**Battery track mower: product brief**

**Who and why**
- Track gangs on our 1,067 mm lines clear weeds with shoulder-carried trimmers. It is slow, and stones fly.
- We need a walk-behind electric weeding mower that runs on the rails. The railway's own maintenance workshop will build and repair it, 20 a year.

**Track**
- Gauge 1,067 mm, in places 4 mm tight. JIS E 1101 50N rail: head 65 mm, height 153 mm. Sleepers stand 20 mm above the ballast.
- Track circuits are live: the machine must not connect the two rails.

**Work**
- Cut between and outside the rails, out to 900 mm from the track centre.
- Cut down to 40 mm below the rail top beside the rails, and 80 mm in the middle.
- For travel, the cutters rise 40 mm above the rail top. Each side draws in by at least 120 mm on its own, to pass posts. Both are worked from the handle.
- Drive at 3 km/h; climb and stand on 1 in 30 on greasy rail.
- 48 V, mean draw 1 kW, 45 minutes a charge. The pack is changed by hand.

**Handling**
- At most 100 kg; four people lift it on and off.
- Packed size within 1.9 m wide, 1.6 m long and 1.2 m high.
- Withstands 300 N down on the grip, 200 N up on a lifting handle, and 200 N down on an outermost cutter.

**Safety and upkeep**
- Letting go stops cutters and wheels, and holds the machine even without power: cutters within 3 s, travel within 3 m.
- Thrown stones must not reach the operator.
- Works in rain and up to 40 °C.
- Every fuse can be reached without tools.

---

All heights count from the rail top, and distances across from the track centre.

**1. What the rails leave free**
The gauge faces stand at 533.5 mm and the outer edges of the heads at 598.5 mm. The ballast lies 173 mm down. At the mass limit, 1 in 30 asks 100 × 9.81 / 30 = 33 N.

**2. Five small cutters in one row**
- One blade between the rails would need a circle of about 1,000 mm. Its steel tips would run about 33 mm from the rail heads, right beside the fishplates.
- So a bar blade with two swinging knives (sweep radius 219 mm) works in the middle, and four cord heads work near the rails, where a cord can strike steel and yield.
- Inner heads stand at 348 mm. Cords of 150 mm would leave 36 mm uncut inside each rail, so theirs are 179 mm: they end 6.5 mm from the rail head and overlap the knives by 50 mm. Outer heads stand at 730 mm with 125 mm cords, which pass the rail head by 6.5 mm.
- The blade runs at 3,000 rpm: 314 rad/s × 0.219 m = 69 m/s, from an 800 W motor of 2.5 N m. The outer heads run at 5,000 rpm, each from 400 W and 0.75 N m. The inner heads have the same motors, but the controller is to hold them to 4,200 rpm, by firmware that isn't in the model yet: 440 rad/s × 0.179 m = 79 m/s, where 5,000 rpm would give 94.

**3. One screw lifts the whole row**
- Two actuators, one at each upright, would have to keep step over 950 mm or rack the guides. One actuator on the centre line cannot get out of step.
- It gives 1,000 N. Deck and wings weigh about 34 kg, or 334 N, an estimate.
- Two size 15 rails on the uprights take the side loads. A folded apron ties their guide plates together against roll.
- The 150 mm stroke takes the cords from 101 mm above the rail top to 49 below, and the knives from 59 above to 91 below.

**4. Wings that slide**
- A wing swung on a pivot at 480 mm needs a 400 mm arm to put its spindle at 880 mm. Drawn in to 730, the spindle would stand √(400² − 250²) = 312 mm out of the row, away from its screens.
- Each wing therefore slides on two 30 mm arms, 250 mm apart, driven by a 300 N screw over 150 mm.
- With 200 N on an extended cutter, the lever to the blocks is 880 − 430 = 450 mm: 90 N m, or 45 N m a block, plus the wing's weight.

**5. Nylon between machine and rail**
- All four wheels are PA6, so no metal path joins the rails. Steel wheels with insulated hubs would be about seven times as heavy for the same volume.
- Tread 135 mm, flange 170 mm, side play 10 mm. Track 4 mm tight and an estimated 2 mm of leg spread leave 4 mm. A crossbar ties the feet of the rear legs to limit that spread.
- The front nylon is bolted to an aluminium shell that holds two 6004 bearings, so swelling cannot loosen them.
- One motor on a through shaft would put a turning bar 67.5 mm above the rail top, where uncut weeds would wind round it in travel. Each rear wheel has its own 100 W gearmotor instead: 5.5 N m / 0.0675 m = 81 N a wheel.
- A cup carries each motor out into its wheel, so the rail bears under the middle of the shaft. A 300 N lean adds 300 × 1,265 / 780 / 2 = 243 N a wheel. With the machine's weight that makes about 490 N, an estimate, of 600 N rated.

**6. Brakes that need a hand to release them**
- Self-locking gears would hold without power, but a machine with a flat pack could not be pushed off the line. The gears back-drive, and springs press rubber shoes on the rear treads.
- Each spring gives about 169 N, 110 mm from the pivot; the shoe sits at 55 mm, so it gets 338 N. At friction 0.12 both hold 2 × 0.12 × 338 = 81 N new, and about 68 N worn.
- A bail in front of the grip lifts the shoes through cables. A switch at each end feeds one of two stop channels: one drops the contactor, the other brakes the motors.

**7. Closing the ways a stone can take**
- The guard's lip ends 74 mm above the knives, so the guard alone is only a roof. A 4 mm clear polycarbonate skirt closes front and sides to 12 mm below the knives. Slots of 304 × 16 mm let the inner cords through.
- Behind the row hang the apron and an EPDM flap. Polypropylene shields and side screens overlap behind the wings and give way when they touch something. A tail flap narrows the gap below.
- A 100 g stone at 69 m/s carries 0.1 × 69² / 2 = 238 J.

**8. A frame that can be trued on the machine**
A welded frame would have to hold two lift guides, 950 mm apart, parallel after welding. Sawn 30 mm T-slot bar in 6063-T6 lets the left guide be fixed first, and the right one tightened after a full stroke. For 20 machines a year it needs only drill jigs.

**9. Power and moving cables**
- 48 V × 20 Ah = 960 Wh, or 58 minutes at 1 kW.
- The blade motor's lead has 330 mm free for the lift, and each pod motor's lead 385 mm for its slide.

**Making**
- Bars: sawn, drilled and tapped in jigs.
- Covers, guard, box and most brackets: laser-cut and bent, with one thickness to a piece. Most are 5052; the most heavily loaded, such as drive plates and lift lugs, are S235 or S355.
- Blade and knives: laser-cut from 450 HB wear plate; the knives are ground.
- Axles, spindles, hubs and wheels: turned.
- Skirt and shields: cut from sheet, then bent hot over a form. The skirt's cord slots end 2 mm from its front bends, so they are milled afterwards.
- Pods and switch box: printed and painted, which saves a mould.
- Bought: motors, actuators, guides, bearings, drivers, pack, switches and lamp.

**Assembly**
1. Start the end screws and slide the frame together; add diagonals, braces and lift rails.
2. Build the cord cutters and the deck on the bench. The skirt goes on after the knives, from below.
3. Slide the wings into the deck and pin their actuators; run the deck up its rails and pin the lift actuator.
4. Fit wheels, motors and brakes; run the jack screws home to load the brake springs.
5. Add handle, bail, electrical box, pack and the deck's cables.
6. Fit pods and covers, lay the handle's cables, then fit tail flap and hood.

**Service**
- Two thumb screws free the hood and two more the box lid.
- A 5 mm key through sleeve and spindle holds a cord head while it is unscrewed.
- A hex key winds the deck up without power.

**Check against the brief**
- Rails kept apart: met dry, by the nylon wheels; wet, to be tested.
- Tight gauge: met by calculation, 4 mm of play left.
- Reach 900 mm: met, 1,005 mm. But a wing set to 900 leaves 52 mm uncut beside the rail head, and fully out 157 mm, so wide strips take two passes. This stays open: the buyer must say whether two passes will do, or the outer heads need longer cords. Between the rails the inner cords stop 6.5 mm from the rail head. Nothing roots there, because the rail's foot reaches in to 502.5 mm.
- Depth: met, 49 and 91 mm for 40 and 80.
- Raised cutters: met, 51 mm under the knife bolts for 40.
- Drawing in: met, 150 mm a side for 120. Each side and the lift have their own switch on the handle.
- Speed: met, 3.8 km/h at 150 rpm for 3. Climbing: the motors give 163 N, but the wheels slip at about 60 N on greasy rail, against 33 N plus grass drag; to be tested.
- Holding: the shoes give 68 N worn, but the wheels slide at about 60 N on greasy rail, an estimate. Both exceed 33 N; to be tested.
- Stopping: 0.5 × 100 × 1.06² / (60 − 33) = 2.1 m; to be tested.
- 45 minutes: met at a 1 kW draw, with 58; the draw is to be tested.
- Packed size: met, 1,710 over the cords × 1,373 × 1,041 mm, within 1,900 × 1,600 × 1,200.
- Mass: about 80 kg, an estimate; to be weighed. Shared evenly by four people, that is 20 kg each. Only the front pair have lifting handles; where the rear pair hold must be settled.
- Grip load: to be tested. The wheel motors carry it, on the estimate above; each joint between handle arm and post sees 150 N × 665 mm = 100 N m, and whether its screws slip under that is still to be worked out. Lifting handle: to be tested. Its 8 mm rod sees 100 N a leg × 43 mm, or 86 MPa; its welds and the crossbar's twist are unproven, and must be calculated before release. Outer cutter: to be tested, and the guide supplier must confirm the block moment.
- Cutters at rest within 3 s: about 2 s expected; to be tested.
- Stones: missed. A few steep paths pass over the side screens, and the underside stays open because the blade cuts there. The inner cords also sweep 32 mm past the apron's edge at 495 mm. No mower goes to a track gang until taller side screens close the paths over them at every position of deck and wings, and the whole mower, open below as it is, has passed a stone test. Still to be worked out are the height and width of these screens, a hold that keeps them stiff, and a piece that closes the 32 mm beside the apron; the model has the lower ones.
- Outer cutters: a weak sideways vibration is expected near 110 Hz, above the 83 Hz they run at; to be tested.
- Rain and heat: bearings, plugs and the handle's switches are sealed; to be tested. How hot the closed electrical box gets at 40 °C needs a sum first.
- Pack and fuses without tools: met, as thumb screws alone free the pack's latch, the hood and the box lid.
- Built and repaired in the railway's workshop: open. It must say which of the processes under Making it has, and which pieces it would buy in.

design.py (build123d, millimetres) builds the pieces and their assembly, and ends with product, the parts list, where each made piece names the folder of its shop programs. Its other words: bodies: what moves as one, the first standing still; joins: how the copies of a body hold; joints: a tree, each at 0 in the pose drawn; stops: copies that meet at the end of a range; couples: gears, screws, belts and cables; springs: their two ends; cables: drawn only; order: each copy with the way it comes from, and how far; show: about six seconds of the product at work; yearly: how many are made in a year; spec: the ratings, loads, sizes and flows of such a product; drives: what moves each axis; tools: tool points with their payload. Part 1 of 4:

FILE: design.py
"""Electric rail-track mower: a walk-behind trolley with one bar blade and four cord heads on a lifting deck.

x runs across the track and y to the rear from the front axle. Heights count from the rail top.
"""
import math
from collections import defaultdict

from build123d import *


X, Y, Z = Vector(1, 0, 0), Vector(0, 1, 0), Vector(0, 0, 1)
SIDES = {-1: "left", 1: "right"}
CLEAR = {3: 3.4, 4: 4.5, 5: 5.5, 6: 6.6, 8: 9, 10: 11}
PITCH = {3: 0.5, 4: 0.7, 5: 0.8, 6: 1, 8: 1.25, 10: 1.5, 12: 1.75}

# Track: JIS E 1101 50N rail on sleepers that stand 20 above the ballast
GAUGE, RAIL_H, RAIL_HEAD, RAIL_FOOT = 1067, 153, 65, 127
TRACK_Y = (-720, 1130)
SLEEPER, SLEEPER_YS = (1700, 200, 20), (-180, 420, 1020)
RAIL_TOP = SLEEPER[2] + RAIL_H

# T-slot bar 30 x 30, slot 8, for M6 hammer nuts and M8 end screws
BAR, HALF, LIP = 30, 15, 2
STAY_BAR = 20
END_TAP, KEY_HOLE = 22, 6.5
WASHER_6, SLOT_WASHER, WIDE_WASHER = ("Washer M6", 1.6), ("Heavy washer M6", 3), ("Wide washer M6", 2)

# Frame
SIDE_X = 475
INNER_X, OUTER_X = SIDE_X - HALF, SIDE_X + HALF
UPRIGHT_Y = 600
WHEELBASE = 780
UPPER_Z, LOWER_Z, FRONT_BAR_Z = 578, 405, 260
POST_FOOT, POST_TOP, FRAME_TOP = 48, UPPER_Z - HALF, UPPER_Z + HALF
UPRIGHT_FOOT = 80
TOP_BAR_Y = 325
MID_BAR_Y = TOP_BAR_Y + BAR
TAIL_RAIL_ZS, REAR_BAR_Z, REAR_LEG_Z = (150, 325), 185, (105, 340)
AXLE_TIE_Z = REAR_LEG_Z[0] + HALF  # a second crossbar ties the feet of the rear legs, so that the wheels cannot splay
DIAGONAL_TOP_X, DIAGONAL_TAIL = 203, 20
DIAGONAL_DROP = POST_TOP - LOWER_Z
DIAGONAL_L = DIAGONAL_DROP * math.sqrt(2) + DIAGONAL_TAIL
BRACE_T, BRACE_W, BRACE_FOOT, BRACE_HOLE = 3, 20, 30, 19
LONG_BRACE_X, SHORT_BRACE_X, BRACE_RIB_X, BRACE_BOLT_X = (138, 208), (280, 252), 174, 254
BRACE_BLEND, BRACE_WINDOW_R = 5.5, 2.2  # the inside corners are round
CORNERS = {"Corner bracket": (30, 20, (19,)), "Large corner bracket": (60, 28, (19, 47))}  # leg, width and screws
CORNER_T = 4
GUSSET = (45, 89)
GUSSET_HOLES = (25, (25, 70))
SPLICE_ZS = (510, 545, 615, 650)
LUG, LUG_T, LUG_W, LUG_PIN = 30, 6, 20, 18
STAY_FOOT, STAY_HEAD = Vector(0, TOP_BAR_Y, FRAME_TOP + LUG_PIN), Vector(0, UPRIGHT_Y, 745)
STAY_END = 10
STAY_L = (STAY_HEAD - STAY_FOOT).length + 2 * STAY_END
ANCHOR, ANCHOR_Z, ANCHOR_CORD = (25, 25, 12), 703, -8
HOOK_Y, HOOK_RISE, HOOK_L = 352, 22, 84

# Handle
HANDLE_Z, HANDLE_L, HANDLE_BAR_Y, GRIP_Y = 915, 700, 980, 1265
KNEE_T, KNEE_SCREWS = 4, ((-30, -64), (40, 200))  # down the post, and along the arm
GRIP_D, GRIP_WALL, GRIP_SEAT = 28, 2.5, (24, 25)
BAIL_R, BAIL_D, BAIL_TIP, BAIL_CRANK, BAIL_REST, BAIL_STOP = 115, 16, 9, 20, 60, 30
BAIL_Y = GRIP_Y - BAIL_R
BAIL_SWING = BAIL_REST - 2 * math.degrees(math.asin((GRIP_D / 2 + BAIL_TIP) / 2 / BAIL_R))
MAGNET_R, CABLE_STOP_Y = 90, BAIL_Y - 70
HORN_R, HORN_ANGLE = 34, 105
RETURN_D, RETURN_WIRE, RETURN_COILS, RETURN_FREE, RETURN_L = 11, 1.1, 34, 56, 92  # 14 to 25 N: either spring alone lifts the bail to its stop
LEVER_T, LEVER_GAP, LEVER_PLAY, BUSH_D = 4, 1.8, 0.5, 9.7
BAIL_L = 2 * (INNER_X - LEVER_GAP - LEVER_T)
POST_D, POST_EYE = 5, HALF + LEVER_GAP
SWITCH_BOX, SWITCH_BOX_X, SWITCH_WALL = (240, 90, 56), 300, 3
PANEL_T, PANEL_GASKET_T, PANEL_GAP = 2, 3, 2
PANEL_SCREWS = [(a * 112, b * 37) for a in (-1, 0, 1) for b in (-1, 1)]
DIALS = [(-70, -12), (-10, -12), (50, -12)]
ROCKERS = [(-85 + 34 * i, 19) for i in range(6)]
SWITCH_GLAND = (84, 26)
CONDUIT_D, CONDUIT_CLIP_ZS = 16, (460, 840)

# Wheels
TREAD_D, FLANGE_D, FLANGE_W, WHEEL_W = 135, 170, 16, 92
SIDE_PLAY, FLANGE_TIP = 10, 13  # the flanks lean 10 degrees, and keep 4 of play under load on track that is 4 tight
WHEEL_X = (GAUGE - SIDE_PLAY) / 2 - FLANGE_W
AXLE_Z = TREAD_D / 2
WHEEL_BEARING, WHEEL_SPACER_L = (20, 42, 12), 48  # 6004
SHELL_D, SHELL_FLANGE_D, SHELL_PCD, FRONT_WEB = 52, 80, 68, 59  # the bearings sit in a metal shell, and the nylon is bolted to its flange
EAR_T, CHEEK_T, CHEEK_TOP, BLOCK_TOP, BLOCK_STEP = 12, 3, 250, 95, 74
AXLE_X = INNER_X - EAR_T
AXLE_THREAD, END_WASHER_T = 16, 5
AXLE_FLATS, CHEEK_SCREW_ZS, BLOCK_SCREW_Z = 22, (98, 213), 56
SHAFT_D, KEY, KEYWAY_TO = 19, (6, 32), 12.3  # DIN 6885 A 6 x 6
DRIVE_T, DRIVE_R, DRIVE_TOP, DRIVE_SCREW_ZS, DRIVE_PIN_Z = 5, 50, 250, (124, 210), 168
GEAR_PCD, HUB_PCD, HUB_SEAT, HUB_FLANGE, HUB_L = 52, 56, -15, 10, 42
HUB_X = (GAUGE + RAIL_HEAD - HUB_L) / 2  # the rail bears under the middle of the motor's shaft: 490 N with a lean on the grip
GEAR_X, WHEEL_LEAD = HUB_X + HUB_SEAT, (38, 128)
DRIVE_WEB = tuple(HUB_X + HUB_FLANGE - WHEEL_X + t for t in (0, 34))
CUP_L, CUP_SPIGOT, CUP_FLANGE, CUP_PCD = GEAR_X - OUTER_X, 68, 6, 84
SPRING_PIN = (6, 30)  # ISO 8752

# Shoe brakes: pivot, shoe, spring and cable lie in one plane, outside the wheel's flange
BRAKE_X, BRAKE_Z = 555, TAIL_RAIL_ZS[0]
BRAKE_ARM, SPRING_BACK, BRAKE_TAIL = 55, 55, 115  # the pivot before the shoe; the spring and the cable behind it
BRAKE_W, BRAKE_T, BRAKE_HEM, BRAKE_HOLE = 30, 2, 140, 12
BRAKE_SLACK, NIPPLE = 7, (7, 8)  # the nipple's play under the lever lets the shoe follow 2 of wear
BRAKE_PULL = 14  # what the bail draws in, less the wire's stretch
SHOE_TOP, SHOE_W, SHOE_L, SHOE_EAR = 162, 25, 40, 9  # the shoe is 90 Shore A, and gives 0.4 under the spring
SHOE_PINS = [s * (SHOE_L + SPRING_PIN[0]) / 2 for s in SIDES]
SEAT_T, SEAT_HOLE, SEAT_SPIGOT = 2, 8, 7
CAP_SOCKET, JACK_L = (6.5, 6), 40
SPRING_D, SPRING_WIRE, SPRING_FREE, SPRING_COILS = 24, 2.8, 66, 8
SPRING_Z = SHOE_TOP + BRAKE_T + SEAT_T
SPRING_L = DRIVE_TOP - JACK_L - SEAT_T - SPRING_Z

# Covers
COVER_T, COVER_X, COVER_R, COVER_HEM = 1.5, 497, 36, 242
COVER_Z = LOWER_Z + HALF
NOSE_Y, SEAM_Y = -75, 305
COVER_END, COVER_LIP, COVER_CORNER = 585, 15, (432, 568)
HOOD_X, HOOD_HEM, HOOD_PEG_Z, HOOD_SCREW_Z, PILLAR_L = OUTER_X + 4.5, 256, 370, 290, 30
TAIL_KNEE, TAIL_SLOPE, TAIL_NOTCH = COVER_END + 1 + COVER_T, 13, 48
TAIL_Y = WHEELBASE + HALF + SLOT_WASHER[1] + PILLAR_L
CHEEK_ENDS, CHEEK_EDGE = (115, 588), 400  # the deck and its guides run between the cheeks' ends
EDGE_SCREW_X, EDGE_SCREW_YS = 450, (28, 325, 556)
SEAM_SCREW_X, SEAM_SCREW_YS = 42, (264, 320)
LEDGE, LEDGE_T, LEDGE_W, CLINCH_HOLE = 25, 4, 24, 6.4
GROMMET_AT = (25, SEAM_Y + 5)
GRAB_X, GRAB_SPAN, GRAB_D, GRAB_OUT, GRAB_DROP, GRAB_R, GRAB_SCREW, GRAB_T = 322, 100, 8, 18, 29, 12, 64, 4
NOTCH_W, NOTCH_TOP = 148, 300
LAMP, LAMP_Z, LAMP_SCREW = (158, 41), 267, 90

# Deck and wings
DECK_Y, DECK_Z, STROKE = 275, 246, 150
DECK_TOP, DECK_UNDER = DECK_Z + HALF, DECK_Z - HALF
BEAM_DY, ARM_DY, PLATE_T = 70, 125, 5
BRIDGE_T, TIE_T = 8, 6
ARM_X = (230, 810)
GUIDE_H, GUIDE_HOLES, GUIDE_PITCH = 24, 13, 60  # size 15 profile guide
SLIDE_RAIL_L, LIFT_RAIL_L, SLIDE_RAIL_X, LIFT_RAIL_Z = 220, 290, 355, 233
SLIDE_BLOCK_X, LIFT_BLOCK_DZ = 430, 36
BRIDGE_X, BRIDGE_POST_XS, BRIDGE_Z = (400, OUTER_X), (412, 448), DECK_TOP + GUIDE_H
BRIDGE_HOLE = 7.5  # wide, so that the lift blocks can find their rail
LIFT_ARM_Z = BRIDGE_Z + BRIDGE_T + HALF
LIFT_ARM_Y = (250, UPRIGHT_Y - HALF - GUIDE_H - PLATE_T)
LIFT_ARM_SCREW_YS = (270, 400)
ACTUATOR_L, FORK, PIN_HOLE, EYE_W, PIN_SPACER_L = 280, 48.6, 8.2, 20, 14
CLEVIS_T, LIFT_LUG_T, LIFT_LUG_SCREW = 3, 5, 50
LIFT_PIN_L, LIFT_PIN_EYE = 95, 88
SLIDE_PIN_X, SLIDE_Y, SLIDE_Z = 285, DECK_Y - BEAM_DY, 315
SLIDE_CLEVIS_HOLES, SLIDE_FORK = (-48, -14), 48.2  # the pin's nut draws the springy ears onto the actuator
PUSH_X = SLIDE_PIN_X + ACTUATOR_L
PUSH_Y, PUSH_T, PUSH_TOP = SLIDE_Y + EYE_W / 2 + PIN_SPACER_L, 4, 340
TIE_X, TIE_SCREW_XS, PUSH_SCREW_YS = (545, 601), (558, 588), (180, 194, 208)
CLIP_AT, TIE_HOLE, SMALL_TIE_HOLE = (588, 311), (583, 329), (594, 323)
STRAP_X, STRAP_W, STRAP_T = 566, 28, 2
POD_X, POD_STEP_X, POD_Z, POD_STEP, POD_R, POD_WALL = (604, 822), 672, (233, 365), 20, 36, 3
POD_SCREW_XS, POD_WINDOW = (618, 792), (106, 330)
SHIELD_X, SHIELD_SCREW_XS, SHIELD_HEM, SHIELD_T = (714, 808), (728, 790), 82, 3
SHIELD_BACK = 95  # behind the rear arm; its hem lies 20 below the cords
SHIELD_R, SHIELD_TURN, SHIELD_TAIL = 200, 22, 47

# Cord cutters: heights count from the underside of the motor plate
INNER_CUTTER_X, OUTER_CUTTER_X = 348, 730
CORD_R = {"inner": 179, "outer": 125}  # the inner cords overlap the knives by 50; both rows pass the rail head by 6.5
MOTOR_PCD, MOTOR_PILOT, PLATE_W, PLATE_SCREW = 90, 70, 100, 30  # 80 mm motor flange
MOTOR_PLATE_T = 8  # stiff enough that an outer cutter rocks on it only well above its 5,000 rpm
SPINDLE_BEARING, BEARING_ZS = (12, 28, 8), (-144, -74)  # 6001
CORD_SHAFT, SPINDLE_KEY, SPINDLE_STUB = (14, 30), (5, 12), 16  # the motor's stock shaft, and keys DIN 6885 A 5 x 5
COUPLING_D, COUPLING_HUB, SPIDER_T = 30, 11, 13  # jaw coupling size 14
SPINDLE_TOP = MOTOR_PLATE_T - CORD_SHAFT[1] - SPIDER_T
KEYSEAT_X, KEYSEAT_Z = 4, SPINDLE_TOP - SPINDLE_STUB / 2
SLEEVE_D, SPINDLE_COLLAR = 39.5, 17
LOCK_HOLE, LOCK_Z = 6, -60  # a 5 mm hex key through sleeve and spindle holds it while its head is turned
HEAD, HEAD_TOP, HEAD_CORNER, CLAMP_T = (120, 56, 10), -151, 12, 6
HEAD_SCREWS = [(a * 28, b * 15) for a in (-1, 1) for b in (-1, 1)]
CORD_D, GROOVE, CORD_POCKET, POCKET_R, CORD_FLARE = 2.4, 3, 20, 2, 6
CORD_POST, CORD_POST_W = (38, 59.5), 12
PINCH = 2.1  # the grooves' depth beside a post, where the clamp squeezes each leg of the cord
PINCH_X, CORD_Y = (CORD_POST[0] + CORD_POST_W / 2, CORD_POST[1] - CORD_POST_W / 2), (CORD_POST_W + GROOVE) / 2

# Centre cutter: heights count from the top of the guard
GUARD_Z, GUARD_T, GUARD_LIP = 151, 3, 15
GUARD, GUARD_FLATS = (231, 225), (105, 150)
HANGER_X = 47
HANGER, BLADE_MOTOR_PCD = (20, 4), 84
BLADE, BLADE_TOP, BLADE_TURN, BLADE_SCREW_R = (370, 70, 4), -84, 87, 27
KNIFE_R = 163  # thrown out, the knives sweep radius 219, under the guard and inside its skirt
KNIFE, KNIFE_BEVEL, KNIFE_PLAY = (55, 36, 3), 25, 0.6

# Apron: the screen behind the three middle cutters, and the beam that holds both lift guides square against roll
APRON_Y, APRON_T, APRON_SHELF, APRON_LIP = LIFT_ARM_Y[1], 2.5, 156, 18
APRON_X, APRON_HEMS = 495, (52, 104, 128)  # lowered, its sides lie above the cords, and its corners 40 above the fish bolts
HEM_STEPS = ((215, 245), (428, 452))
SHELF_SCREWS = [(x, 425) for x in (-190, 0, 190)]
APRON_SCREWS = [(387 + 32 * i, 138) for i in range(4)]
FLAP_X, FLAP_T, FLAP_Z, FLAP_HEMS, FLAP_SCREWS = 465, 3, 115, (22, 68), (-400, -200, 0, 200, 400)
STRIP_X, STRIP_W, STRIP_T = HEM_STEPS[1][0], 22, 2

# Skirt: a clear wall round the knives, under the guard's front and sides and back to the apron; heights count from the top of the guard
SKIRT_T, SKIRT_OUT, SKIRT_FLANGE, SKIRT_TAB = 4, 15, 50, 64  # it stands outside the guard's rim, well clear of the knives
SKIRT_TOP, SKIRT_HEM = -GUARD_LIP - 1, BLADE_TOP - 20  # its hem lies 12 below the knives
SKIRT_RELIEF, SKIRT_HOLE = 10, 8  # wide holes let it grow with heat
SKIRT_STUDS = [(s * x, y) for s in SIDES for x, y in ((60, -205), (158, -170), (211, -100), (211, 100))]
STUD_D, STUD_L = 6, 30  # self-clinching, flush in the guard's top
SKIRT_SCREWS = FLAP_SCREWS[1::2]  # its ends share two of the flap's screws
CORD_SLOT = (304, 16)  # passes the inner cords, but no ballast stone

# The side screens overlap the shields over the wings' whole stroke, and the tail flap stops what flies under them
SCREEN_X, SCREEN_Z, SCREEN_T = (438, 810), (170, 254), 5
SCREEN_SCREWS = [(452, 186), (483, 186), (483, 236)]
TAIL_FLAP_X, TAIL_FLAP_HEM = 487, -15

# Electrics
TRAY_Z = REAR_BAR_Z + HALF
BOX, BOX_AT, BOX_T = (590, 224, 90), Vector(145, 690, TRAY_Z), 2
FLOOR_Z = TRAY_Z + BOX_T
BOX_SCREWS = [(x, y) for x in (-120, 390) for y in (UPRIGHT_Y, WHEELBASE)]
LID_T, LID_LIP, LID_PLAY, LID_SCREW_X, LID_SCREW_DROP, LID_HOOK = 1.5, 24, 0.8, 220, 10, 7.5
GASKET_T, LID_GAP, BLIND_NUT_HOLE = 6, 4, 5.4
DRIVER_XS, DRIVER_Y = [125 + 48 * i for i in range(7)], 680
UNIT_LUGS = {"Motor driver": (14, 44), "Fuse block": (161, 0), "Converter": (40, 0), "Contactor": (31, 0), "Main fuse": (0, 41), "Converter fuse": (19, 0), "Brake chopper": (0, 42)}
UNITS = [*(("Motor driver", x, DRIVER_Y) for x in DRIVER_XS), ("Fuse block", 265, 760), ("Converter", 42, 760), ("Contactor", -55, 760), ("Main fuse", -75, 665), ("Converter fuse", -120, 760),
         ("Brake chopper", -119, 665)]
GLAND_Z, SIGNAL_XS, MOTOR_XS = 248, (-52, -20, 12, 44, 76), [122 + 43 * i for i in range(7)]
MOTOR_PLUG, SIGNAL_PLUG = (22, 20, 50), (16, 12, 45)  # the socket's panel thread, the coupling thread, and the reach of the pair
SUPPLY_GLAND_Y, ISOLATOR_X, CHOPPER_WAY_X = 735, -118, 150
ELBOW_X, ELBOW_OUT, ELBOW_UP = 417, 26, 34
BOARD, BOARD_AT, STANDOFF_L = (130, 100), Vector(25, 672, TRAY_Z), 12
BOARD_HOLES = [(a * 60, b * 45) for a in (-1, 1) for b in (-1, 1)] + [(3, -31), (60, -25)]
BOARD_PLUGS = {"left slide": (-45, -43), "lamp": (-13, -43), "lift": (19, -43), "right slide": (40, -43), "supply": (45, 43), "coil": (-45, 43), "bail": (-58, -28), "stop": (-58, 27),
               "heat": (-58, -8), "handle": (59, 1), "drivers": (59, 28)}
PACK, PACK_X, TONGUE, TONGUE_Z = (208, 206, 128), -333, (60, 8), 24
TRAY_T, LATCH_T, PACK_STUD, PACK_GAP = 2, 4, 12, 1.7
DOCK, DOCK_NOSE, DOCK_Z, DOCK_SCREW = (84, 26, 22), (40, 16, 18), 54, 32

# P-clips: cable diameter, seat on a bar, the way the screw's head faces, the way to the cable, and the way the bar runs
CLIP_REACH = {5: 11, 7: 12, 9: 13, CONDUIT_D: 18}
CLIPS = {
    **{f"conduit {i}": (CONDUIT_D, Vector(INNER_X, UPRIGHT_Y, z), -X, Y, Z) for i, z in enumerate(CONDUIT_CLIP_ZS)},
    **{f"bail lead {i}": (5, Vector(-INNER_X, UPRIGHT_Y, z), X, Y, Z) for i, z in enumerate(CONDUIT_CLIP_ZS)},
    "bail lead 2": (5, Vector(-SIDE_X, 760, HANDLE_Z + HALF), Z, -X, Y),
    "conduit 2": (CONDUIT_D, Vector(INNER_X, 740, HANDLE_Z), -X, -Z, Y),
    **{f"{side} reed": (5, Vector(s * SIDE_X, BAIL_Y - 50, HANDLE_Z + HALF), Z, X * s, Y) for s, side in SIDES.items()},
    **{f"{side} arm casing": (5, Vector(s * SIDE_X, 860, HANDLE_Z - HALF), -Z, X * s, Y) for s, side in SIDES.items()},
    **{f"{side} wheel lead": (7, Vector(s * 330, UPRIGHT_Y, REAR_BAR_Z - HALF), -Z, X * s, X) for s, side in SIDES.items()},
    **{f"{side} inner lead": (7, Vector(s * 170, DECK_Y + BEAM_DY, DECK_TOP), Z, X * s, X) for s, side in SIDES.items()},
    **{f"{side} slide lead": (5, Vector(s * 70, DECK_Y + BEAM_DY, DECK_TOP), Z, X * s, X) for s, side in SIDES.items()},
    "blade lead": (9, Vector(120, DECK_Y + BEAM_DY, DECK_TOP), Z, X, X),
    "lamp lead": (5, Vector(-79, MID_BAR_Y, LOWER_Z - HALF), -Z, -X, X),
    **{f"bundle {i}": (CONDUIT_D, Vector(x, UPRIGHT_Y - HALF, REAR_BAR_Z), -Y, -Z, X) for i, x in enumerate((-5, -150))},
    **{f"{side} casing": (5, Vector(s * SIDE_X, UPRIGHT_Y + HALF, 695), Y, X * s, Z) for s, side in SIDES.items()},
    **{f"{side} loop": (7, Vector(s * SIDE_X, 470, LIFT_ARM_Z + HALF), Z, Y, Y) for s, side in SIDES.items()},  # a pod's lead crosses the lift arm
}


# ---------------------------------------------------------------- Sketches and features

def at(point, z=Z, x=None):
    """A place: its origin, and where its z and x point."""
    return Location(Plane(origin=point, z_dir=z, x_dir=x))


def polar(radius, degrees):
    return radius * math.cos(math.radians(degrees)), radius * math.sin(math.radians(degrees))


def circle_of(diameter, first=45):
    """Four holes on a bolt circle."""
    return [polar(diameter / 2, first + 90 * i) for i in range(4)]


def corners(u, v):
    return [(a * u, b * v) for a in (-1, 1) for b in (-1, 1)]


def outline(points):
    """A face through corners (u, v), or (u, v, radius) where they are rounded."""
    spots, ends, edges = [Vector(*p[:2]) for p in points], [], []
    for i, (point, spot) in enumerate(zip(points, spots)):
        if len(point) < 3 or not point[2]:
            ends.append((spot, spot))
            continue
        back, on = (spots[i - 1] - spot).normalized(), (spots[(i + 1) % len(spots)] - spot).normalized()
        half = math.radians(back.get_angle(on)) / 2
        reach = point[2] / math.tan(half)
        crown = spot + (back + on).normalized() * (point[2] / math.sin(half) - point[2])
        ends.append((spot + back * reach, spot + on * reach))
        edges.append(Edge.make_three_point_arc(ends[-1][0], crown, ends[-1][1]))
    edges += [Edge.make_line(a[1], b[0]) for a, b in zip(ends, ends[1:] + ends[:1]) if (a[1] - b[0]).length > 1e-6]
    face = Face(Wire.combine(edges)[0])
    return face if face.normal_at().Z > 0 else -face


def rect(u, v, radius=0):
    """A rectangle: each of u and v is a centred size, or a pair (from, to)."""
    (u0, u1), (v0, v1) = (sorted(s) if isinstance(s, tuple) else (-s / 2, s / 2) for s in (u, v))
    return outline([(u0, v0, radius), (u1, v0, radius), (u1, v1, radius), (u0, v1, radius)])


def hexagon(flats):
    return outline([polar(flats / math.sqrt(3), 60 * i) for i in range(6)])


def bent(points, t):
    """The section of a bent sheet that lies left of the line through points. Inside radius: t, or a point's third number."""
    spots = [Vector(*p[:2]) for p in points]
    lefts = [Z.cross(b - a).normalized() for a, b in zip(spots, spots[1:])]
    near, far = [], []
    for point, spot, a, b in zip(points, spots, lefts[:1] + lefts, lefts + lefts[-1:]):
        inside, turn = point[2] if len(point) > 2 else t, a.cross(b).Z
        radii = (0, 0) if abs(turn) < 1e-9 else (inside + t, inside) if turn > 0 else (inside, inside + t)
        across = spot + (a + b) * (t / (1 + a.dot(b)))
        near.append((spot.X, spot.Y, radii[0]))
        far.append((across.X, across.Y, radii[1]))
    return outline(near + far[::-1])


def pad(face, start, end, plane=Plane.XY, mode=Mode.ADD):
    """Extrudes a sketch on a plane between two coordinates of the axis that is square to it."""
    way = Vector(*(abs(c) for c in plane.z_dir))
    extrude((plane * face).moved(Location(way * min(start, end))), abs(end - start), dir=way, mode=mode)


def cut(face, start, end, plane=Plane.XY):
    pad(face, start, end, plane, Mode.SUBTRACT)


def trim(face, start, end, plane=Plane.XY):
    pad(face, start, end, plane, Mode.INTERSECT)


def rods(d, spots, start, end, plane=Plane.XY, mode=Mode.ADD):
    """Cylinders at spots on a plane, between two coordinates of the axis that is square to it."""
    way = Vector(*(abs(c) for c in plane.z_dir))
    with Locations(*[at(plane.from_local_coords(spot) + way * (start + end) / 2, way) for spot in spots]):
        Cylinder(d / 2, abs(end - start), mode=mode)


def holes(d, spots, start, end, plane=Plane.XY):
    rods(d, spots, start, end, plane, Mode.SUBTRACT)


def steps(start, *lands, lead=0.5, bore=False):
    """The contour (r, z) of a shaft or bore from lands (diameter, where it ends); open edges get a lead-in."""
    way, contour = -1 if bore else 1, []
    for i, (d, end) in enumerate(lands):
        before, after = (way * (d - lands[k][0]) / 2 if 0 <= k < len(lands) else lead for k in (i - 1, i + 1))
        a, b = max(min(lead, before), 0), max(min(lead, after), 0)
        contour += [(d / 2 - way * a, start), (d / 2, start + a), (d / 2, end - b), (d / 2 - way * b, end)]
        start = end
    return [p for p, q in zip(contour, [None] + contour) if q is None or math.dist(p, q) > 1e-6]


def spin(outside, inside=None, mode=Mode.ADD):
    """Revolves the section between an outside contour and a bore about z."""
    inside = inside or [(0, outside[0][1]), (0, outside[-1][1])]
    revolve(Plane.XZ * outline(outside + inside[::-1]), Axis.Z, mode=mode)


def turned(outside, inside=None):
    with BuildPart() as piece:
        spin(outside, inside)
    return piece.part


def plate(face, t, *drilled):
    """A flat piece on z = 0 with holes (diameter, spots)."""
    with BuildPart() as piece:
        pad(face, 0, t)
        for d, spots in drilled:
            holes(d, spots, 0, t)
    return piece.part


def mirrored(part):
    with BuildPart() as piece:
        mirror(part, about=Plane.YZ)
    return piece.part


CENTRE = [(0, 0)]


# ---------------------------------------------------------------- Frame bars

def bar_section(size=BAR, flat=False):
    """Corners, round voids (diameter, spot) and closed chambers of the T-slot extrusion. flat: its -y face has no slot."""
    h = size / 2
    mouth, lip, room, knee, floor, core, radius = {BAR: (4.1, LIP, 8.25, 9.65, 4.6, 6, 2), STAY_BAR: (3, 1.8, 5.8, 6.9, 3.1, 4.2, 1)}[size]
    slot = [(h, mouth, 0), (h - lip, mouth, 0), (h - lip, room, 0), (knee, room, 0), (core, floor, 0)]
    side = [(u, -v, r) for u, v, r in slot] + slot[::-1] + [(h, h, radius)]
    points = [(u * c - v * s, u * s + v * c, r) for c, s in ((1, 0), (0, 1), (-1, 0), (0, -1)) for u, v, r in side]
    voids = [(6.8, (0, 0)), *((4.2, spot) for spot in corners(11.6, 11.6))] if size == BAR else [(4.2, (0, 0))]
    if flat:
        return points[:-len(side)] + points[-1:], voids, [points[2 - len(side):-3]]
    return points, voids, []


# Length, tapped ends (0 start, 1 end) and cross holes (diameter, axis, place) of each bar
BARS = {
    "Front post": (POST_TOP - POST_FOOT, [1], [(KEY_HOLE, "y", LOWER_Z - POST_FOOT), (KEY_HOLE, "x", FRONT_BAR_Z - POST_FOOT), (14, "x", AXLE_Z - POST_FOOT)]),
    "Upright": (POST_TOP - UPRIGHT_FOOT, [1], [*((KEY_HOLE, "y", z - UPRIGHT_FOOT) for z in (*TAIL_RAIL_ZS, LOWER_Z)), (KEY_HOLE, "x", REAR_BAR_Z - UPRIGHT_FOOT)]),
    "Upper rail": (UPRIGHT_Y + BAR, [], [(KEY_HOLE, "y", HALF), (KEY_HOLE, "y", UPRIGHT_Y + HALF), (KEY_HOLE, "x", TOP_BAR_Y + HALF)]),
    "Lower rail": (UPRIGHT_Y - BAR, [0, 1], [(KEY_HOLE, "x", MID_BAR_Y - HALF)]),
    "Crossbar": (2 * INNER_X, [0, 1], []),
    "Tail rail": (WHEELBASE - UPRIGHT_Y - BAR, [0, 1], []),
    "Rear leg": (REAR_LEG_Z[1] - REAR_LEG_Z[0], [], [*((KEY_HOLE, "y", z - REAR_LEG_Z[0]) for z in TAIL_RAIL_ZS), *((KEY_HOLE, "x", z - REAR_LEG_Z[0]) for z in (AXLE_TIE_Z, REAR_BAR_Z)),
                                                     (SPRING_PIN[0], "x", DRIVE_PIN_Z - REAR_LEG_Z[0])]),
    "Diagonal": (DIAGONAL_L, [], [(CLEAR[6], "y", DIAGONAL_TAIL)]),
    "Handle post": (HANDLE_Z - HALF - FRAME_TOP, [1], []),
    "Handle arm": (HANDLE_L, [], [(KEY_HOLE, "y", HALF), *((KEY_HOLE, "x", y - UPRIGHT_Y + HALF) for y in (HANDLE_BAR_Y, GRIP_Y))]),
    "Stay": (STAY_L, [], [(CLEAR[6], "x", STAY_END), (CLEAR[6], "x", STAY_L - STAY_END)]),
    "Deck beam": (2 * INNER_X, [], [(BRIDGE_HOLE, "y", INNER_X + s * x) for s in SIDES for x in BRIDGE_POST_XS]),
    "Lift arm": (LIFT_ARM_Y[1] - LIFT_ARM_Y[0], [1], []),
    "Wing arm": (ARM_X[1] - ARM_X[0], [], []),
}
FLAT_TOPPED = ["Lower rail"]


def bar(name, size=BAR, mitred=False):
    """A sawn bar along z."""
    length, tapped, cross = BARS[name]
    points, voids, chambers = bar_section(size, name in FLAT_TOPPED)
    with BuildPart() as piece:
        pad(outline(points), 0, length + size * mitred)
        for d, spot in voids:
            holes(d, [spot], 0, length + size)
        for chamber in chambers:
            cut(outline(chamber), 0, length)
        if mitred:
            cut(outline([(-size, length + size), (size, length - size), (size, length + size)]), -size, size, Plane.XZ)
        for end in tapped:
            holes(8, CENTRE, end * (length - END_TAP), end * (length - END_TAP) + END_TAP)
        for d, axis, z in cross:
            holes(d, [(0, z)], -size, size, Plane.YZ if axis == "x" else Plane.XZ)
    return piece.part


def make_front_post():
    return bar("Front post")


def make_upright():
    return bar("Upright")


def make_upper_rail():
    return bar("Upper rail")


def make_lower_rail():
    return bar("Lower rail")


def make_crossbar():
    return bar("Crossbar")


def make_tail_rail():
    return bar("Tail rail")


def make_rear_leg():
    return bar("Rear leg")


def make_diagonal():
    return bar("Diagonal", mitred=True)


def make_handle_post():
    return bar("Handle post")


def make_handle_arm():
    return bar("Handle arm")


def make_stay():
    return bar("Stay", STAY_BAR)


def make_deck_beam():
    return bar("Deck beam")


def make_lift_arm():
    return bar("Lift arm")


def make_wing_arm():
    return bar("Wing arm")


# ---------------------------------------------------------------- Frame fittings

DOWN_DIAGONAL = (X - Z).normalized()


def brace_line(knees, side):
    """The four corners of a brace under the top crossbar; side is -1 below the diagonal and 1 above it."""
    first = X * knees[0]
    second = Vector(knees[1], 0, DIAGONAL_TOP_X + side * HALF * math.sqrt(2) - knees[1])
    return [first + X * side * BRACE_FOOT, first, second, second + DOWN_DIAGONAL * BRACE_FOOT]


def brace_screws(knees, side):
    """Where the screws of a brace enter the bars, and the way their heads face. The short one has a third in its window."""
    line = brace_line(knees, side)
    feet = [(line[1] + X * side * BRACE_HOLE, -Z), (line[2] + DOWN_DIAGONAL * BRACE_HOLE, (X + Z).normalized() * side)]
    return feet + [(X * BRACE_BOLT_X, -Z)] * (side > 0)


def brace_plan(knees, side):
    """The outline of a brace, and the corners of its windows: a foot along each bar, a strut between them, and in the long one a rib."""
    toe, first, second, heel = (Vector(p.X, p.Z) for p in brace_line(knees, side))
    apex, off = X * (DIAGONAL_TOP_X + side * HALF * math.sqrt(2)), Vector(1, 1).normalized() * side * BRACE_T
    out = Z.cross(second - first).normalized() * side * BRACE_T
    top, slant, strut, back = Axis(apex - Y * BRACE_T, X), Axis(apex + off, heel - apex), Axis(first, second - first), Axis(first + out, second - first)

    def meet(*lines):
        return [tuple(a.intersect(b))[:2] for a, b in zip(lines, lines[1:])]

    blends = [(*p, BRACE_BLEND) for p in meet(top, back, slant)]
    plan = outline([(p.X, p.Y) for p in (heel + off, heel, apex, toe, toe - Y * BRACE_T)] + blends)
    if side > 0:
        return plan, [meet(top, strut, slant, top)]
    near, far = (Axis(X * (BRACE_RIB_X + s * BRACE_T / 2), Y) for s in SIDES)
    return plan, [meet(top, strut, near, top), meet(top, far, strut, slant, top)]


def brace(knees, side):
    """Its origin lies in the underside of the top crossbar, on the centre line."""
    plan, windows = brace_plan(knees, side)
    with BuildPart() as piece:
        pad(plan, -BRACE_W / 2, BRACE_W / 2, Plane.XZ)
        for window in windows:
            cut(outline([(*p, BRACE_WINDOW_R) for p in window]), -BRACE_W, BRACE_W, Plane.XZ)
        with Locations(*[at(spot, out) for spot, out in brace_screws(knees, side)]):
            Cylinder(CLEAR[6] / 2, 3 * BRACE_T, mode=Mode.SUBTRACT)
    return piece.part


def make_long_brace():
    return brace(LONG_BRACE_X, -1)


def make_short_brace():
    return brace(SHORT_BRACE_X, 1)


def angle(leg, t, width, d, hole_at):
    """A length of stock angle: one leg screws to a slot, the other has a thread or takes a clinch nut."""
    with BuildPart() as piece:
        pad(outline([(0, 0), (leg, 0), (leg, t), (t, t), (t, leg), (0, leg)]), -width / 2, width / 2)
        holes(CLEAR[6], [(HALF, 0)], 0, t, Plane.XZ)
        holes(d, [(hole_at, 0)], 0, t, Plane.YZ)
    return piece.part


def make_lug():
    return angle(LUG, LUG_T, LUG_W, 6, LUG_PIN)


def make_cover_bracket():
    return angle(LEDGE, LEDGE_T, LEDGE_W, CLINCH_HOLE, INNER_X - EDGE_SCREW_X)


def make_gusset():
    with BuildPart() as piece:
        pad(bent([(-GUSSET[0], 0), (0, 0), (0, GUSSET[1])], 3), -12, 12, Plane.YZ)
        holes(CLEAR[6], [(0, -GUSSET_HOLES[0])], 0, 3)
        holes(CLEAR[6], [(0, z) for z in GUSSET_HOLES[1]], -3, 0, Plane.XZ)
    return piece.part


def make_splice_plate():
    spots = [(0, z - SPLICE_ZS[0]) for z in SPLICE_ZS]
    return plate(rect(28, (-12, spots[-1][1] + 12), 4), 3, (CLEAR[6], spots))


def make_anchor_clip():
    with BuildPart() as piece:
        pad(bent([(-18, 16), (-18, 0), (18, 0), (18, 16)], 2), -HALF, HALF, Plane.YZ)
        holes(CLEAR[6], CENTRE, 0, 2)
    return piece.part


def make_cord_anchor():
    with BuildPart() as piece:
        pad(rect(ANCHOR[0], ANCHOR[1]), 0, ANCHOR[2])
        holes(CLEAR[6], CENTRE, 0, ANCHOR[2])
        holes(4, [(ANCHOR_CORD, ANCHOR[2] / 2)], -HALF, HALF, Plane.YZ)
    return piece.part


def make_grab_plate():
    return plate(rect(150, 22, 3), GRAB_T, (GRAB_D + 0.2, [(s * GRAB_SPAN / 2, 0) for s in SIDES]), (CLEAR[6], [(s * GRAB_SCREW, 0) for s in SIDES]))


def make_grab_handle():
    leg = [(0, 0), (-GRAB_OUT, 0), (-GRAB_OUT - GRAB_DROP, -GRAB_DROP)]
    with BuildPart() as piece:
        with BuildLine():
            FilletPolyline(*[(-GRAB_SPAN / 2, *p) for p in leg], *[(GRAB_SPAN / 2, *p) for p in leg[::-1]], radius=GRAB_R)
        with BuildSketch(Plane((-GRAB_SPAN / 2, 0, 0), z_dir=-Y)):
            Circle(GRAB_D / 2)
        sweep()
    return piece.part


# ---------------------------------------------------------------- Covers: z = 0 is the underside of their top

HEM = COVER_HEM - COVER_Z
TAIL_DROP = (TAIL_Y - TAIL_KNEE) * math.tan(math.radians(TAIL_SLOPE))
NOSE_LINE = [(NOSE_Y + COVER_T, HEM), (NOSE_Y + COVER_T, 0, COVER_R - COVER_T)]
TAIL_LINE = [(TAIL_Y, -TAIL_DROP, COVER_R - COVER_T), (TAIL_Y, HOOD_HEM - COVER_Z)]
COVER_SCREWS = [(s * x, y) for x, ys in ((EDGE_SCREW_X, EDGE_SCREW_YS), (SEAM_SCREW_X, SEAM_SCREW_YS)) for y in ys for s in SIDES]


def make_front_cover():
    with BuildPart() as piece:
        pad(bent([*NOSE_LINE, (SEAM_Y, 0)], COVER_T), -COVER_X, COVER_X, Plane.YZ)
        for s in SIDES:
            cut(rect((s * (INNER_X - 1), s * (COVER_X + 9)), (-HALF - 2, SEAM_Y + 9), 2), 0, COVER_T)
            cut(rect((s * GRAB_X - NOTCH_W / 2, s * GRAB_X + NOTCH_W / 2), (HEM - 20, NOTCH_TOP - COVER_Z), 10), NOSE_Y, NOSE_Y + COVER_T, Plane.XZ)
        cut(rect(LAMP[0] + 4, LAMP[1] + 2, 6).moved(Pos(0, LAMP_Z - COVER_Z)), NOSE_Y, NOSE_Y + COVER_T, Plane.XZ)
        cut(rect(42, (DECK_Y - 21, SEAM_Y + 9), 4), 0, COVER_T)  # lift actuator
        holes(CLEAR[5], [p for p in COVER_SCREWS if p[1] < SEAM_Y], 0, COVER_T)
    return piece.part


def make_rear_cover():
    """Its corners are cut back, so that it slides clear of the diagonals before it meets the handle's cables."""
    diagonal, end = DIAGONAL_TOP_X + POST_TOP - COVER_Z, COVER_END - COVER_T
    with BuildPart() as piece:
        pad(bent([(SEAM_Y + 0.5, 0), (end, 0), (end, -COVER_LIP)], COVER_T), 1 - INNER_X, INNER_X - 1, Plane.YZ)
        for s in SIDES:
            cut(rect((s * COVER_CORNER[0], s * COVER_X), (COVER_CORNER[1], UPRIGHT_Y), 4), -COVER_LIP, COVER_T)
            cut(rect((s * (diagonal - 27), s * (diagonal + 27)), (SEAM_Y - 9, TOP_BAR_Y + HALF + 3), 3), 0, COVER_T)
        cut(rect(10, (-20, 5), 5).moved(Pos(*GROMMET_AT)), 0, COVER_T)  # lift cable
        holes(CLEAR[5], [p for p in COVER_SCREWS if p[1] > SEAM_Y], 0, COVER_T)
    return piece.part


def make_tail_hood():
    """Covers pack and electrical box. Its tongue passes between the handle's cables, so it draws straight off to the rear"""
    with BuildPart() as piece:
        pad(bent([(TAIL_KNEE, -COVER_LIP), (TAIL_KNEE, 0), *TAIL_LINE], COVER_T), -HOOD_X, HOOD_X, Plane.YZ)
        for s in SIDES:
            notch = rect((s * COVER_CORNER[0], s * (HOOD_X + 9)), 2 * TAIL_NOTCH, 6)
            extrude(Pos(0, TAIL_KNEE) * Rot(-TAIL_SLOPE, 0, 0) * notch, 2 * COVER_LIP, both=True, mode=Mode.SUBTRACT)
        cut(rect((PACK_X - 115, ISOLATOR_X + 40), (HEM - 20, TRAY_Z + PACK[2] + 6 - COVER_Z), 10), TAIL_Y, TAIL_Y + COVER_T, Plane.XZ)  # pack and isolator
        holes(CLEAR[6], [(s * SIDE_X, HOOD_SCREW_Z - COVER_Z) for s in SIDES], TAIL_Y, TAIL_Y + COVER_T, Plane.XZ)
    return piece.part


def make_nose_cheek():
    edge = CHEEK_EDGE - COVER_Z
    return plate(outline([*NOSE_LINE, (-HALF - 2, 0), (HALF, edge, 10), (CHEEK_ENDS[0], edge, 10), (CHEEK_ENDS[0], HEM, 10)]), COVER_T)


def make_tail_cheek():
    """A slot in its front edge slides over a peg on the upright."""
    front, (run, fall) = CHEEK_ENDS[1], polar(TAIL_NOTCH, TAIL_SLOPE)
    (hem, peg, edge), half = (z - COVER_Z for z in (HOOD_HEM, HOOD_PEG_Z, CHEEK_EDGE)), BUSH_D / 2 + 0.3
    slot = [(front, peg - half, 5), (UPRIGHT_Y + 7, peg - half, 4), (UPRIGHT_Y + 7, peg + half, 4), (front, peg + half, 5)]
    return plate(outline([(TAIL_KNEE + run, -fall), *TAIL_LINE, (front, hem, 10), *slot, (front, edge, 10)]), COVER_T)


def make_seam_bracket():
    face = MID_BAR_Y - HALF
    with BuildPart() as piece:
        pad(bent([(0, -27), (0, 0), (SEAM_SCREW_YS[0] - 12 - face, 0)], 3), -54, 54, Plane.YZ)
        cut(rect(66, (-120, -18), 5), -3, 0)
        holes(CLINCH_HOLE, [(s * SEAM_SCREW_X, y - face) for s in SIDES for y in SEAM_SCREW_YS], -3, 0)
        holes(CLEAR[6], [(s * 30, -HALF) for s in SIDES], -3, 0, Plane.XZ)
    return piece.part


def make_right_pod():
    """Its origin lies on the spindle, level with the arms."""
    (inner, outer), step = (x - OUTER_CUTTER_X for x in POD_X), POD_STEP_X - OUTER_CUTTER_X
    (hem, top), half = (z - DECK_Z for z in POD_Z), ARM_DY + HALF + POD_WALL

    def arch(height, wall=0):
        return outline([(wall - half, hem), (half - wall, hem), (half - wall, height - wall, POD_R - wall), (wall - half, height - wall, POD_R - wall)])

    def hood(wall):
        with BuildPart() as solid:
            pad(arch(top, wall), step + wall, outer - wall, Plane.YZ)
            fillet([e for e in solid.faces().sort_by(Axis.X)[-1].edges() if e.center().Z > hem + 1], 10 - wall)
            pad(arch(top - POD_STEP, wall), inner + wall, step + wall, Plane.YZ)
        return solid.part

    skin, room = hood(0), hood(POD_WALL)
    with BuildPart() as piece:
        add(skin)
        add(room, mode=Mode.SUBTRACT)
        cut(rect(2 * (half - POD_WALL), (hem, HALF + 1)), inner, inner + POD_WALL, Plane.YZ)
        cut(rect(POD_WINDOW[0], (hem, POD_WINDOW[1] - DECK_Z), 4), inner, inner + POD_WALL, Plane.YZ)
        holes(CLEAR[6], [(x - OUTER_CUTTER_X, 0) for x in POD_SCREW_XS], -half, half, Plane.XZ)
    return piece.part


def make_left_pod():
    return mirrored(make_right_pod())


# ---------------------------------------------------------------- Wheels and brakes

SLIP = 0.01  # g6 journals: the inner rings are clamped endwise
HUB_END = 2 * WHEEL_BEARING[2] + WHEEL_SPACER_L

TYRE = [(FLANGE_D / 2 - 2, 0), (FLANGE_D / 2, 2), (FLANGE_D / 2, FLANGE_TIP - 1), (FLANGE_D / 2 - 1, FLANGE_TIP), (TREAD_D / 2, FLANGE_W), (TREAD_D / 2, WHEEL_W - 2), (TREAD_D / 2 - 2, WHEEL_W)]
WHEEL_SEAT, WHEEL_FLOAT = WHEEL_BEARING[1] - 0.02, 0.2  # N7, still tight at 55 C; the rail pushes the shell onto the inboard ring
HUB_SHELL = (steps(0, (SHELL_FLANGE_D, HUB_FLANGE), (SHELL_D - 0.1, HUB_END)),
             steps(0, (WHEEL_SEAT, WHEEL_BEARING[2]), (36, HUB_END - WHEEL_BEARING[2] - WHEEL_FLOAT), (WHEEL_SEAT, HUB_END), bore=True))
WHEEL = TYRE, steps(0, (SHELL_FLANGE_D + 1, HUB_FLANGE), (SHELL_D, FRONT_WEB), (110, WHEEL_W), bore=True)
DRIVE_WHEEL = TYRE, steps(0, (82, DRIVE_WEB[0]), (36, DRIVE_WEB[1]), (105, WHEEL_W), bore=True)
MOTOR_CUP = steps(-4, (CUP_SPIGOT, 0), (96, CUP_FLANGE), (71, CUP_L)), steps(-4, (63, CUP_L - DRIVE_T), (40.1, CUP_L), bore=True)
WHEEL_SPACER = steps(0, (25, WHEEL_SPACER_L), lead=0.3), steps(0, (20.5, WHEEL_SPACER_L), lead=0.3, bore=True)
COLLAR = (OUTER_X + CHEEK_T - AXLE_X, WHEEL_X - AXLE_X)
JOURNAL_END = COLLAR[1] + HUB_END - 3.5
AXLE_RELIEF = (9.4, JOURNAL_END, JOURNAL_END + 3)
STUB_AXLE = steps(0, (12, COLLAR[0]), (26, COLLAR[1]), (WHEEL_BEARING[0] - SLIP, JOURNAL_END), (12, JOURNAL_END + 23), lead=1)
WHEEL_HUB = steps(0, (70, HUB_FLANGE), (35.9, HUB_L)), steps(0, (SHAFT_D, HUB_L), bore=True)
AXLE_WASHER = steps(0, (26, END_WASHER_T)), steps(0, (12.2, END_WASHER_T), lead=0, bore=True)
HUB_WASHER = steps(0, (28, END_WASHER_T)), steps(0, (8.4, END_WASHER_T), lead=0, bore=True)
PIVOT_BUSH = steps(0, (BUSH_D, LEVER_T + LEVER_PLAY), (16, 6.4), lead=0.3), steps(0, (6.4, 6.4), lead=0, bore=True)
SPRING_CORE = SPRING_D - 2 * SPRING_WIRE - 0.8
SPRING_SEAT = steps(-BRAKE_T, (SEAT_HOLE - 0.3, 0), (SPRING_D, SEAT_T), (SPRING_CORE, SEAT_T + SEAT_SPIGOT), lead=0.3)
SPRING_CAP = steps(-SEAT_SPIGOT, (SPRING_CORE, 0), (SPRING_D, SEAT_T + CAP_SOCKET[1]), lead=0.3)
BRAKE_PIN_ENDS = [BRAKE_X - OUTER_X - DRIVE_T + s * (BRAKE_W + LEVER_PLAY) / 2 for s in SIDES]
BRAKE_PIN = steps(0, (24, 4), (16, BRAKE_PIN_ENDS[0]), (BRAKE_HOLE - 0.3, BRAKE_PIN_ENDS[1])), steps(0, (CLEAR[6], BRAKE_PIN_ENDS[1]), lead=0, bore=True)


def relief(d, start, end):
    """The groove in which a thread ends."""
    spin([(d, start), (d, end)], [(d / 2, start), (d / 2, end)], Mode.SUBTRACT)


def keyway(start, end):
    cut(rect((0, KEYWAY_TO), KEY[0]), start, end)


def make_front_wheel():
    with BuildPart() as piece:
        spin(*WHEEL)
        holes(CLEAR[6], circle_of(SHELL_PCD), HUB_FLANGE, FRONT_WEB)
    return piece.part


def make_hub_shell():
    with BuildPart() as piece:
        spin(*HUB_SHELL)
        holes(6, circle_of(SHELL_PCD), 0, HUB_FLANGE)
    return piece.part


def make_drive_wheel():
    with BuildPart() as piece:
        spin(*DRIVE_WHEEL)
        holes(CLEAR[6], circle_of(HUB_PCD), *DRIVE_WEB)
    return piece.part


def make_wheel_spacer():
    return turned(*WHEEL_SPACER)


def make_axle_washer():
    return turned(*AXLE_WASHER)


def make_hub_washer():
    return turned(*HUB_WASHER)


def make_stub_axle():
    with BuildPart() as piece:
        spin(STUB_AXLE)
        relief(*AXLE_RELIEF)
        for s in SIDES:
            cut(rect((s * AXLE_FLATS / 2, s * 20), 30), COLLAR[0] + 4, COLLAR[1] - 4)
    return piece.part


def make_wheel_hub():
    with BuildPart() as piece:
        spin(*WHEEL_HUB)
        keyway(0, HUB_L)
        holes(6, circle_of(HUB_PCD), 0, HUB_FLANGE)
    return piece.part


def make_right_axle_block():
    """Its origin lies on the axle, in the middle of the leg."""
    foot = POST_FOOT - 3 - AXLE_Z
    with BuildPart() as piece:
        pad(rect((-HALF - EAR_T, -HALF), (-HALF - 4, HALF)), foot, BLOCK_TOP - AXLE_Z)
        pad(rect((-HALF, HALF), (-HALF - 4, -HALF)), foot, BLOCK_STEP - AXLE_Z)
        holes(12, CENTRE, -HALF - EAR_T, -HALF, Plane.YZ)
        holes(CLEAR[6], [(0, BLOCK_SCREW_Z - AXLE_Z)], -HALF - 4, -HALF, Plane.XZ)
    return piece.part


def make_left_axle_block():
    return mirrored(make_right_axle_block())


def make_right_leg_cheek():
    with BuildPart() as piece:
        pad(bent([(HALF, HALF), (HALF, -HALF - 1), (-7, -HALF - 1)], CHEEK_T), BLOCK_STEP + 1 - AXLE_Z, CHEEK_TOP - AXLE_Z)
        pad(rect((HALF, HALF + CHEEK_T), (-11, HALF)), POST_FOOT - AXLE_Z, BLOCK_STEP + 1 - AXLE_Z)
        holes(12.2, CENTRE, HALF, HALF + CHEEK_T, Plane.YZ)
        holes(CLEAR[6], [(0, z - AXLE_Z) for z in CHEEK_SCREW_ZS], HALF, HALF + CHEEK_T, Plane.YZ)
    return piece.part


def make_left_leg_cheek():
    return mirrored(make_right_leg_cheek())


def make_right_drive_plate():
    """Its ear carries the brake's pivot and its shelf the spring and the cable, so their forces close within it."""
    top, reach, pivot, shoulder = DRIVE_TOP - AXLE_Z, BRAKE_X - OUTER_X, BRAKE_Z - AXLE_Z, DRIVE_SCREW_ZS[1] + 13 - AXLE_Z
    ear, start, end = -BRAKE_ARM - HALF, SPRING_BACK - 20, BRAKE_TAIL + 11
    side = [(DRIVE_R, -DRIVE_R, 45), (DRIVE_R, pivot + 20, 30), (end, shoulder - 8, 10), (end, top), (start, top), (start, shoulder, 5), (-HALF, shoulder, 10),
            (ear, pivot + 12, 12), (ear, pivot - 16, 12), (-DRIVE_R, 25, 45), (-DRIVE_R, -DRIVE_R, 45)]
    with BuildPart() as piece:
        pad(bent([(reach + 11, top), (0, top, 1.5 * DRIVE_T), (0, -DRIVE_R)], DRIVE_T), ear, end, Plane.XZ)
        trim(outline(side), 0, reach + 11, Plane.YZ)
        fillet(piece.edges().filter_by(Axis.Z).group_by(Axis.X)[-1], 8)
        holes(CUP_SPIGOT + 0.3, CENTRE, 0, DRIVE_T, Plane.YZ)
        holes(5, circle_of(CUP_PCD), 0, DRIVE_T, Plane.YZ)
        holes(CLEAR[6], [(-BRAKE_ARM, pivot), *((0, z - AXLE_Z) for z in DRIVE_SCREW_ZS)], 0, DRIVE_T, Plane.YZ)
        holes(SPRING_PIN[0], [(0, DRIVE_PIN_Z - AXLE_Z)], 0, DRIVE_T, Plane.YZ)
        holes(6, [(reach, SPRING_BACK), (reach, BRAKE_TAIL)], top - DRIVE_T, top)
    return piece.part


def make_left_drive_plate():
    return mirrored(make_right_drive_plate())


def make_motor_cup():
    """Carries the gear motor out into the wheel. Its flange stands on z = 0."""
    with BuildPart() as piece:
        spin(*MOTOR_CUP)
        holes(CLEAR[5], circle_of(CUP_PCD), 0, CUP_FLANGE)
        holes(CLEAR[5], circle_of(GEAR_PCD, 0), CUP_L - DRIVE_T, CUP_L)
    return piece.part


def make_brake_lever():
    """A channel over the tread, with the shoe between its walls. Its origin lies on the pivot."""
    half, top, hem, tail = BRAKE_W / 2, SHOE_TOP + BRAKE_T - BRAKE_Z, BRAKE_HEM - BRAKE_Z, BRAKE_ARM + BRAKE_TAIL
    with BuildPart() as piece:
        pad(bent([(half, hem), (half, top), (-half, top), (-half, hem)], BRAKE_T), -14, tail + 10, Plane.XZ)
        holes(BRAKE_HOLE, CENTRE, -half, half, Plane.YZ)
        holes(SPRING_PIN[0], [(BRAKE_ARM + y, 0) for y in SHOE_PINS], -half, half, Plane.YZ)
        holes(SEAT_HOLE, [(0, BRAKE_ARM + SPRING_BACK)], top - BRAKE_T, top)
        holes(3, [(0, tail)], top - BRAKE_T, top)
    return piece.part


def make_brake_pin():
    return turned(*BRAKE_PIN)


def make_brake_shoe():
    """Drawn about the axle. A pin under each ear keeps it in the lever and takes the drag."""
    half, top, ear = SHOE_L / 2, SHOE_TOP - AXLE_Z, BRAKE_Z + SPRING_PIN[0] / 2 - AXLE_Z
    side = [(half, 50, 0), (half, ear, SPRING_PIN[0] / 2), (half + SHOE_EAR, ear, 1), (half + SHOE_EAR, top, 1)]
    return plate(outline(side + [(-u, v, r) for u, v, r in side[::-1]]), SHOE_W, (TREAD_D, CENTRE))


def make_brake_spring():
    return tube(SPRING_D, SPRING_WIRE, SPRING_L)


def make_spring_seat():
    return turned(SPRING_SEAT)


def make_spring_cap():
    """The tip of the jack screw stands in its socket."""
    with BuildPart() as piece:
        spin(SPRING_CAP)
        holes(CAP_SOCKET[0], CENTRE, SEAT_T, SEAT_T + CAP_SOCKET[1])
    return piece.part


def make_pivot_bush():
    return turned(*PIVOT_BUSH)


# ---------------------------------------------------------------- Deck and wings

BRIDGE_POST = steps(0, (22, GUIDE_H)), steps(0, (CLEAR[6], GUIDE_H), lead=0, bore=True)
PIN_SPACER = steps(0, (12, PIN_SPACER_L), lead=0.3), steps(0, (8.4, PIN_SPACER_L), lead=0, bore=True)
BLOCK_HOLES = corners(GUIDE_HOLES, GUIDE_HOLES)


def make_bridge_plate():
    """Its origin lies between the two slide blocks; the left one is turned over."""
    blocks = [(u, v + s * ARM_DY) for s in SIDES for u, v in BLOCK_HOLES]
    posts = [(x - SLIDE_BLOCK_X, s * BEAM_DY) for s in SIDES for x in BRIDGE_POST_XS]
    arm = [(SIDE_X - SLIDE_BLOCK_X, y - DECK_Y) for y in LIFT_ARM_SCREW_YS]
    with BuildPart() as piece:
        pad(rect(tuple(x - SLIDE_BLOCK_X for x in BRIDGE_X), 2 * ARM_DY + 44, 5), 0, BRIDGE_T)
        cut(rect((-14, 24), 90, 10), 0, BRIDGE_T)
        holes(CLEAR[4], blocks, 0, BRIDGE_T)
        holes(CLEAR[6], arm, 0, BRIDGE_T)
        holes(6, posts, 0, BRIDGE_T)
    return piece.part


def make_bridge_post():
    return turned(*BRIDGE_POST)


def make_pin_spacer():
    return turned(*PIN_SPACER)


def make_guide_plate():
    """Its origin lies on the lift arm, and its foot is bolted to the apron; the left one is turned over."""
    half, top, foot, toe = 20, LIFT_BLOCK_DZ + 22, APRON_HEMS[-1] - LIFT_ARM_Z, APRON_SCREWS[0][0] - 12 - SIDE_X
    face = outline([(half, top, 4), (-half, top, 4), (-half, -top, 20), (toe, foot + 24, 10), (toe, foot, 4), (half, foot, 4)])
    return plate(face, PLATE_T, (CLEAR[8], CENTRE), (CLEAR[4], [(u, v + s * LIFT_BLOCK_DZ) for s in SIDES for u, v in BLOCK_HOLES]),
                 (CLEAR[6], [(x - SIDE_X, z - LIFT_ARM_Z) for x, z in APRON_SCREWS + SCREEN_SCREWS]))


def screen(half, hems, top, datum):
    """The outline of apron and flap, which reach lower behind the knives; heights count from datum."""
    side = [(x, z, 8) for xs, zs in zip(HEM_STEPS, zip(hems, hems[1:])) for x, z in zip(xs, zs)] + [(half, hems[-1], 8), (half, top, 0)]
    return outline([(s * x, z - datum, r) for s in SIDES for x, z, r in side[::s]])


def make_apron():
    """Its shelf lies on the guard, and keeps the cable loops off the cutters. Its origin lies in its rear face."""
    line = [(-APRON_SHELF, APRON_LIP), (-APRON_SHELF, 0), (-APRON_T, 0), (-APRON_T, APRON_HEMS[0] - GUARD_Z)]
    with BuildPart() as piece:
        pad(bent(line, APRON_T), -APRON_X, APRON_X, Plane.YZ)
        trim(screen(APRON_X, APRON_HEMS, GUARD_Z + APRON_LIP, GUARD_Z), -APRON_SHELF, 0, Plane.XZ)
        holes(CLEAR[6], [(x, y - APRON_Y) for x, y in SHELF_SCREWS], 0, APRON_T)
        holes(CLEAR[6], [(s * x, z - GUARD_Z) for s in SIDES for x, z in APRON_SCREWS], -APRON_T, 0, Plane.XZ)
        holes(CLEAR[6], [(x, FLAP_Z - GUARD_Z) for x in FLAP_SCREWS], -APRON_T, 0, Plane.XZ)
    return piece.part


def make_flap():
    return plate(screen(FLAP_X, FLAP_HEMS, FLAP_Z + STRIP_W / 2, FLAP_Z), FLAP_T, (CLEAR[6], [(x, 0) for x in FLAP_SCREWS]))


def make_flap_strip():
    return plate(rect(2 * STRIP_X, STRIP_W, 3), STRIP_T, (CLEAR[6], [(x, 0) for x in FLAP_SCREWS]))


def make_tail_flap():
    return plate(rect(2 * TAIL_FLAP_X, (TAIL_FLAP_HEM - AXLE_TIE_Z, HALF), 8), FLAP_T, (CLEAR[6], [(x, 0) for x in FLAP_SCREWS]))


def make_side_screen():
    """It gives way where it meets an obstacle; the left one is turned over."""
    return plate(rect(SCREEN_X, SCREEN_Z, 10), SCREEN_T, (CLEAR[6], SCREEN_SCREWS))


def motor_plate(reach):
    return plate(rect(PLATE_W, 2 * reach + BAR - 2, 6), MOTOR_PLATE_T, (MOTOR_PILOT + 4.4, CENTRE), (CLEAR[5], circle_of(MOTOR_PCD)), (CLEAR[6], corners(PLATE_SCREW, reach)))


def make_inner_motor_plate():
    return motor_plate(BEAM_DY)


def make_outer_motor_plate():
    return motor_plate(ARM_DY)
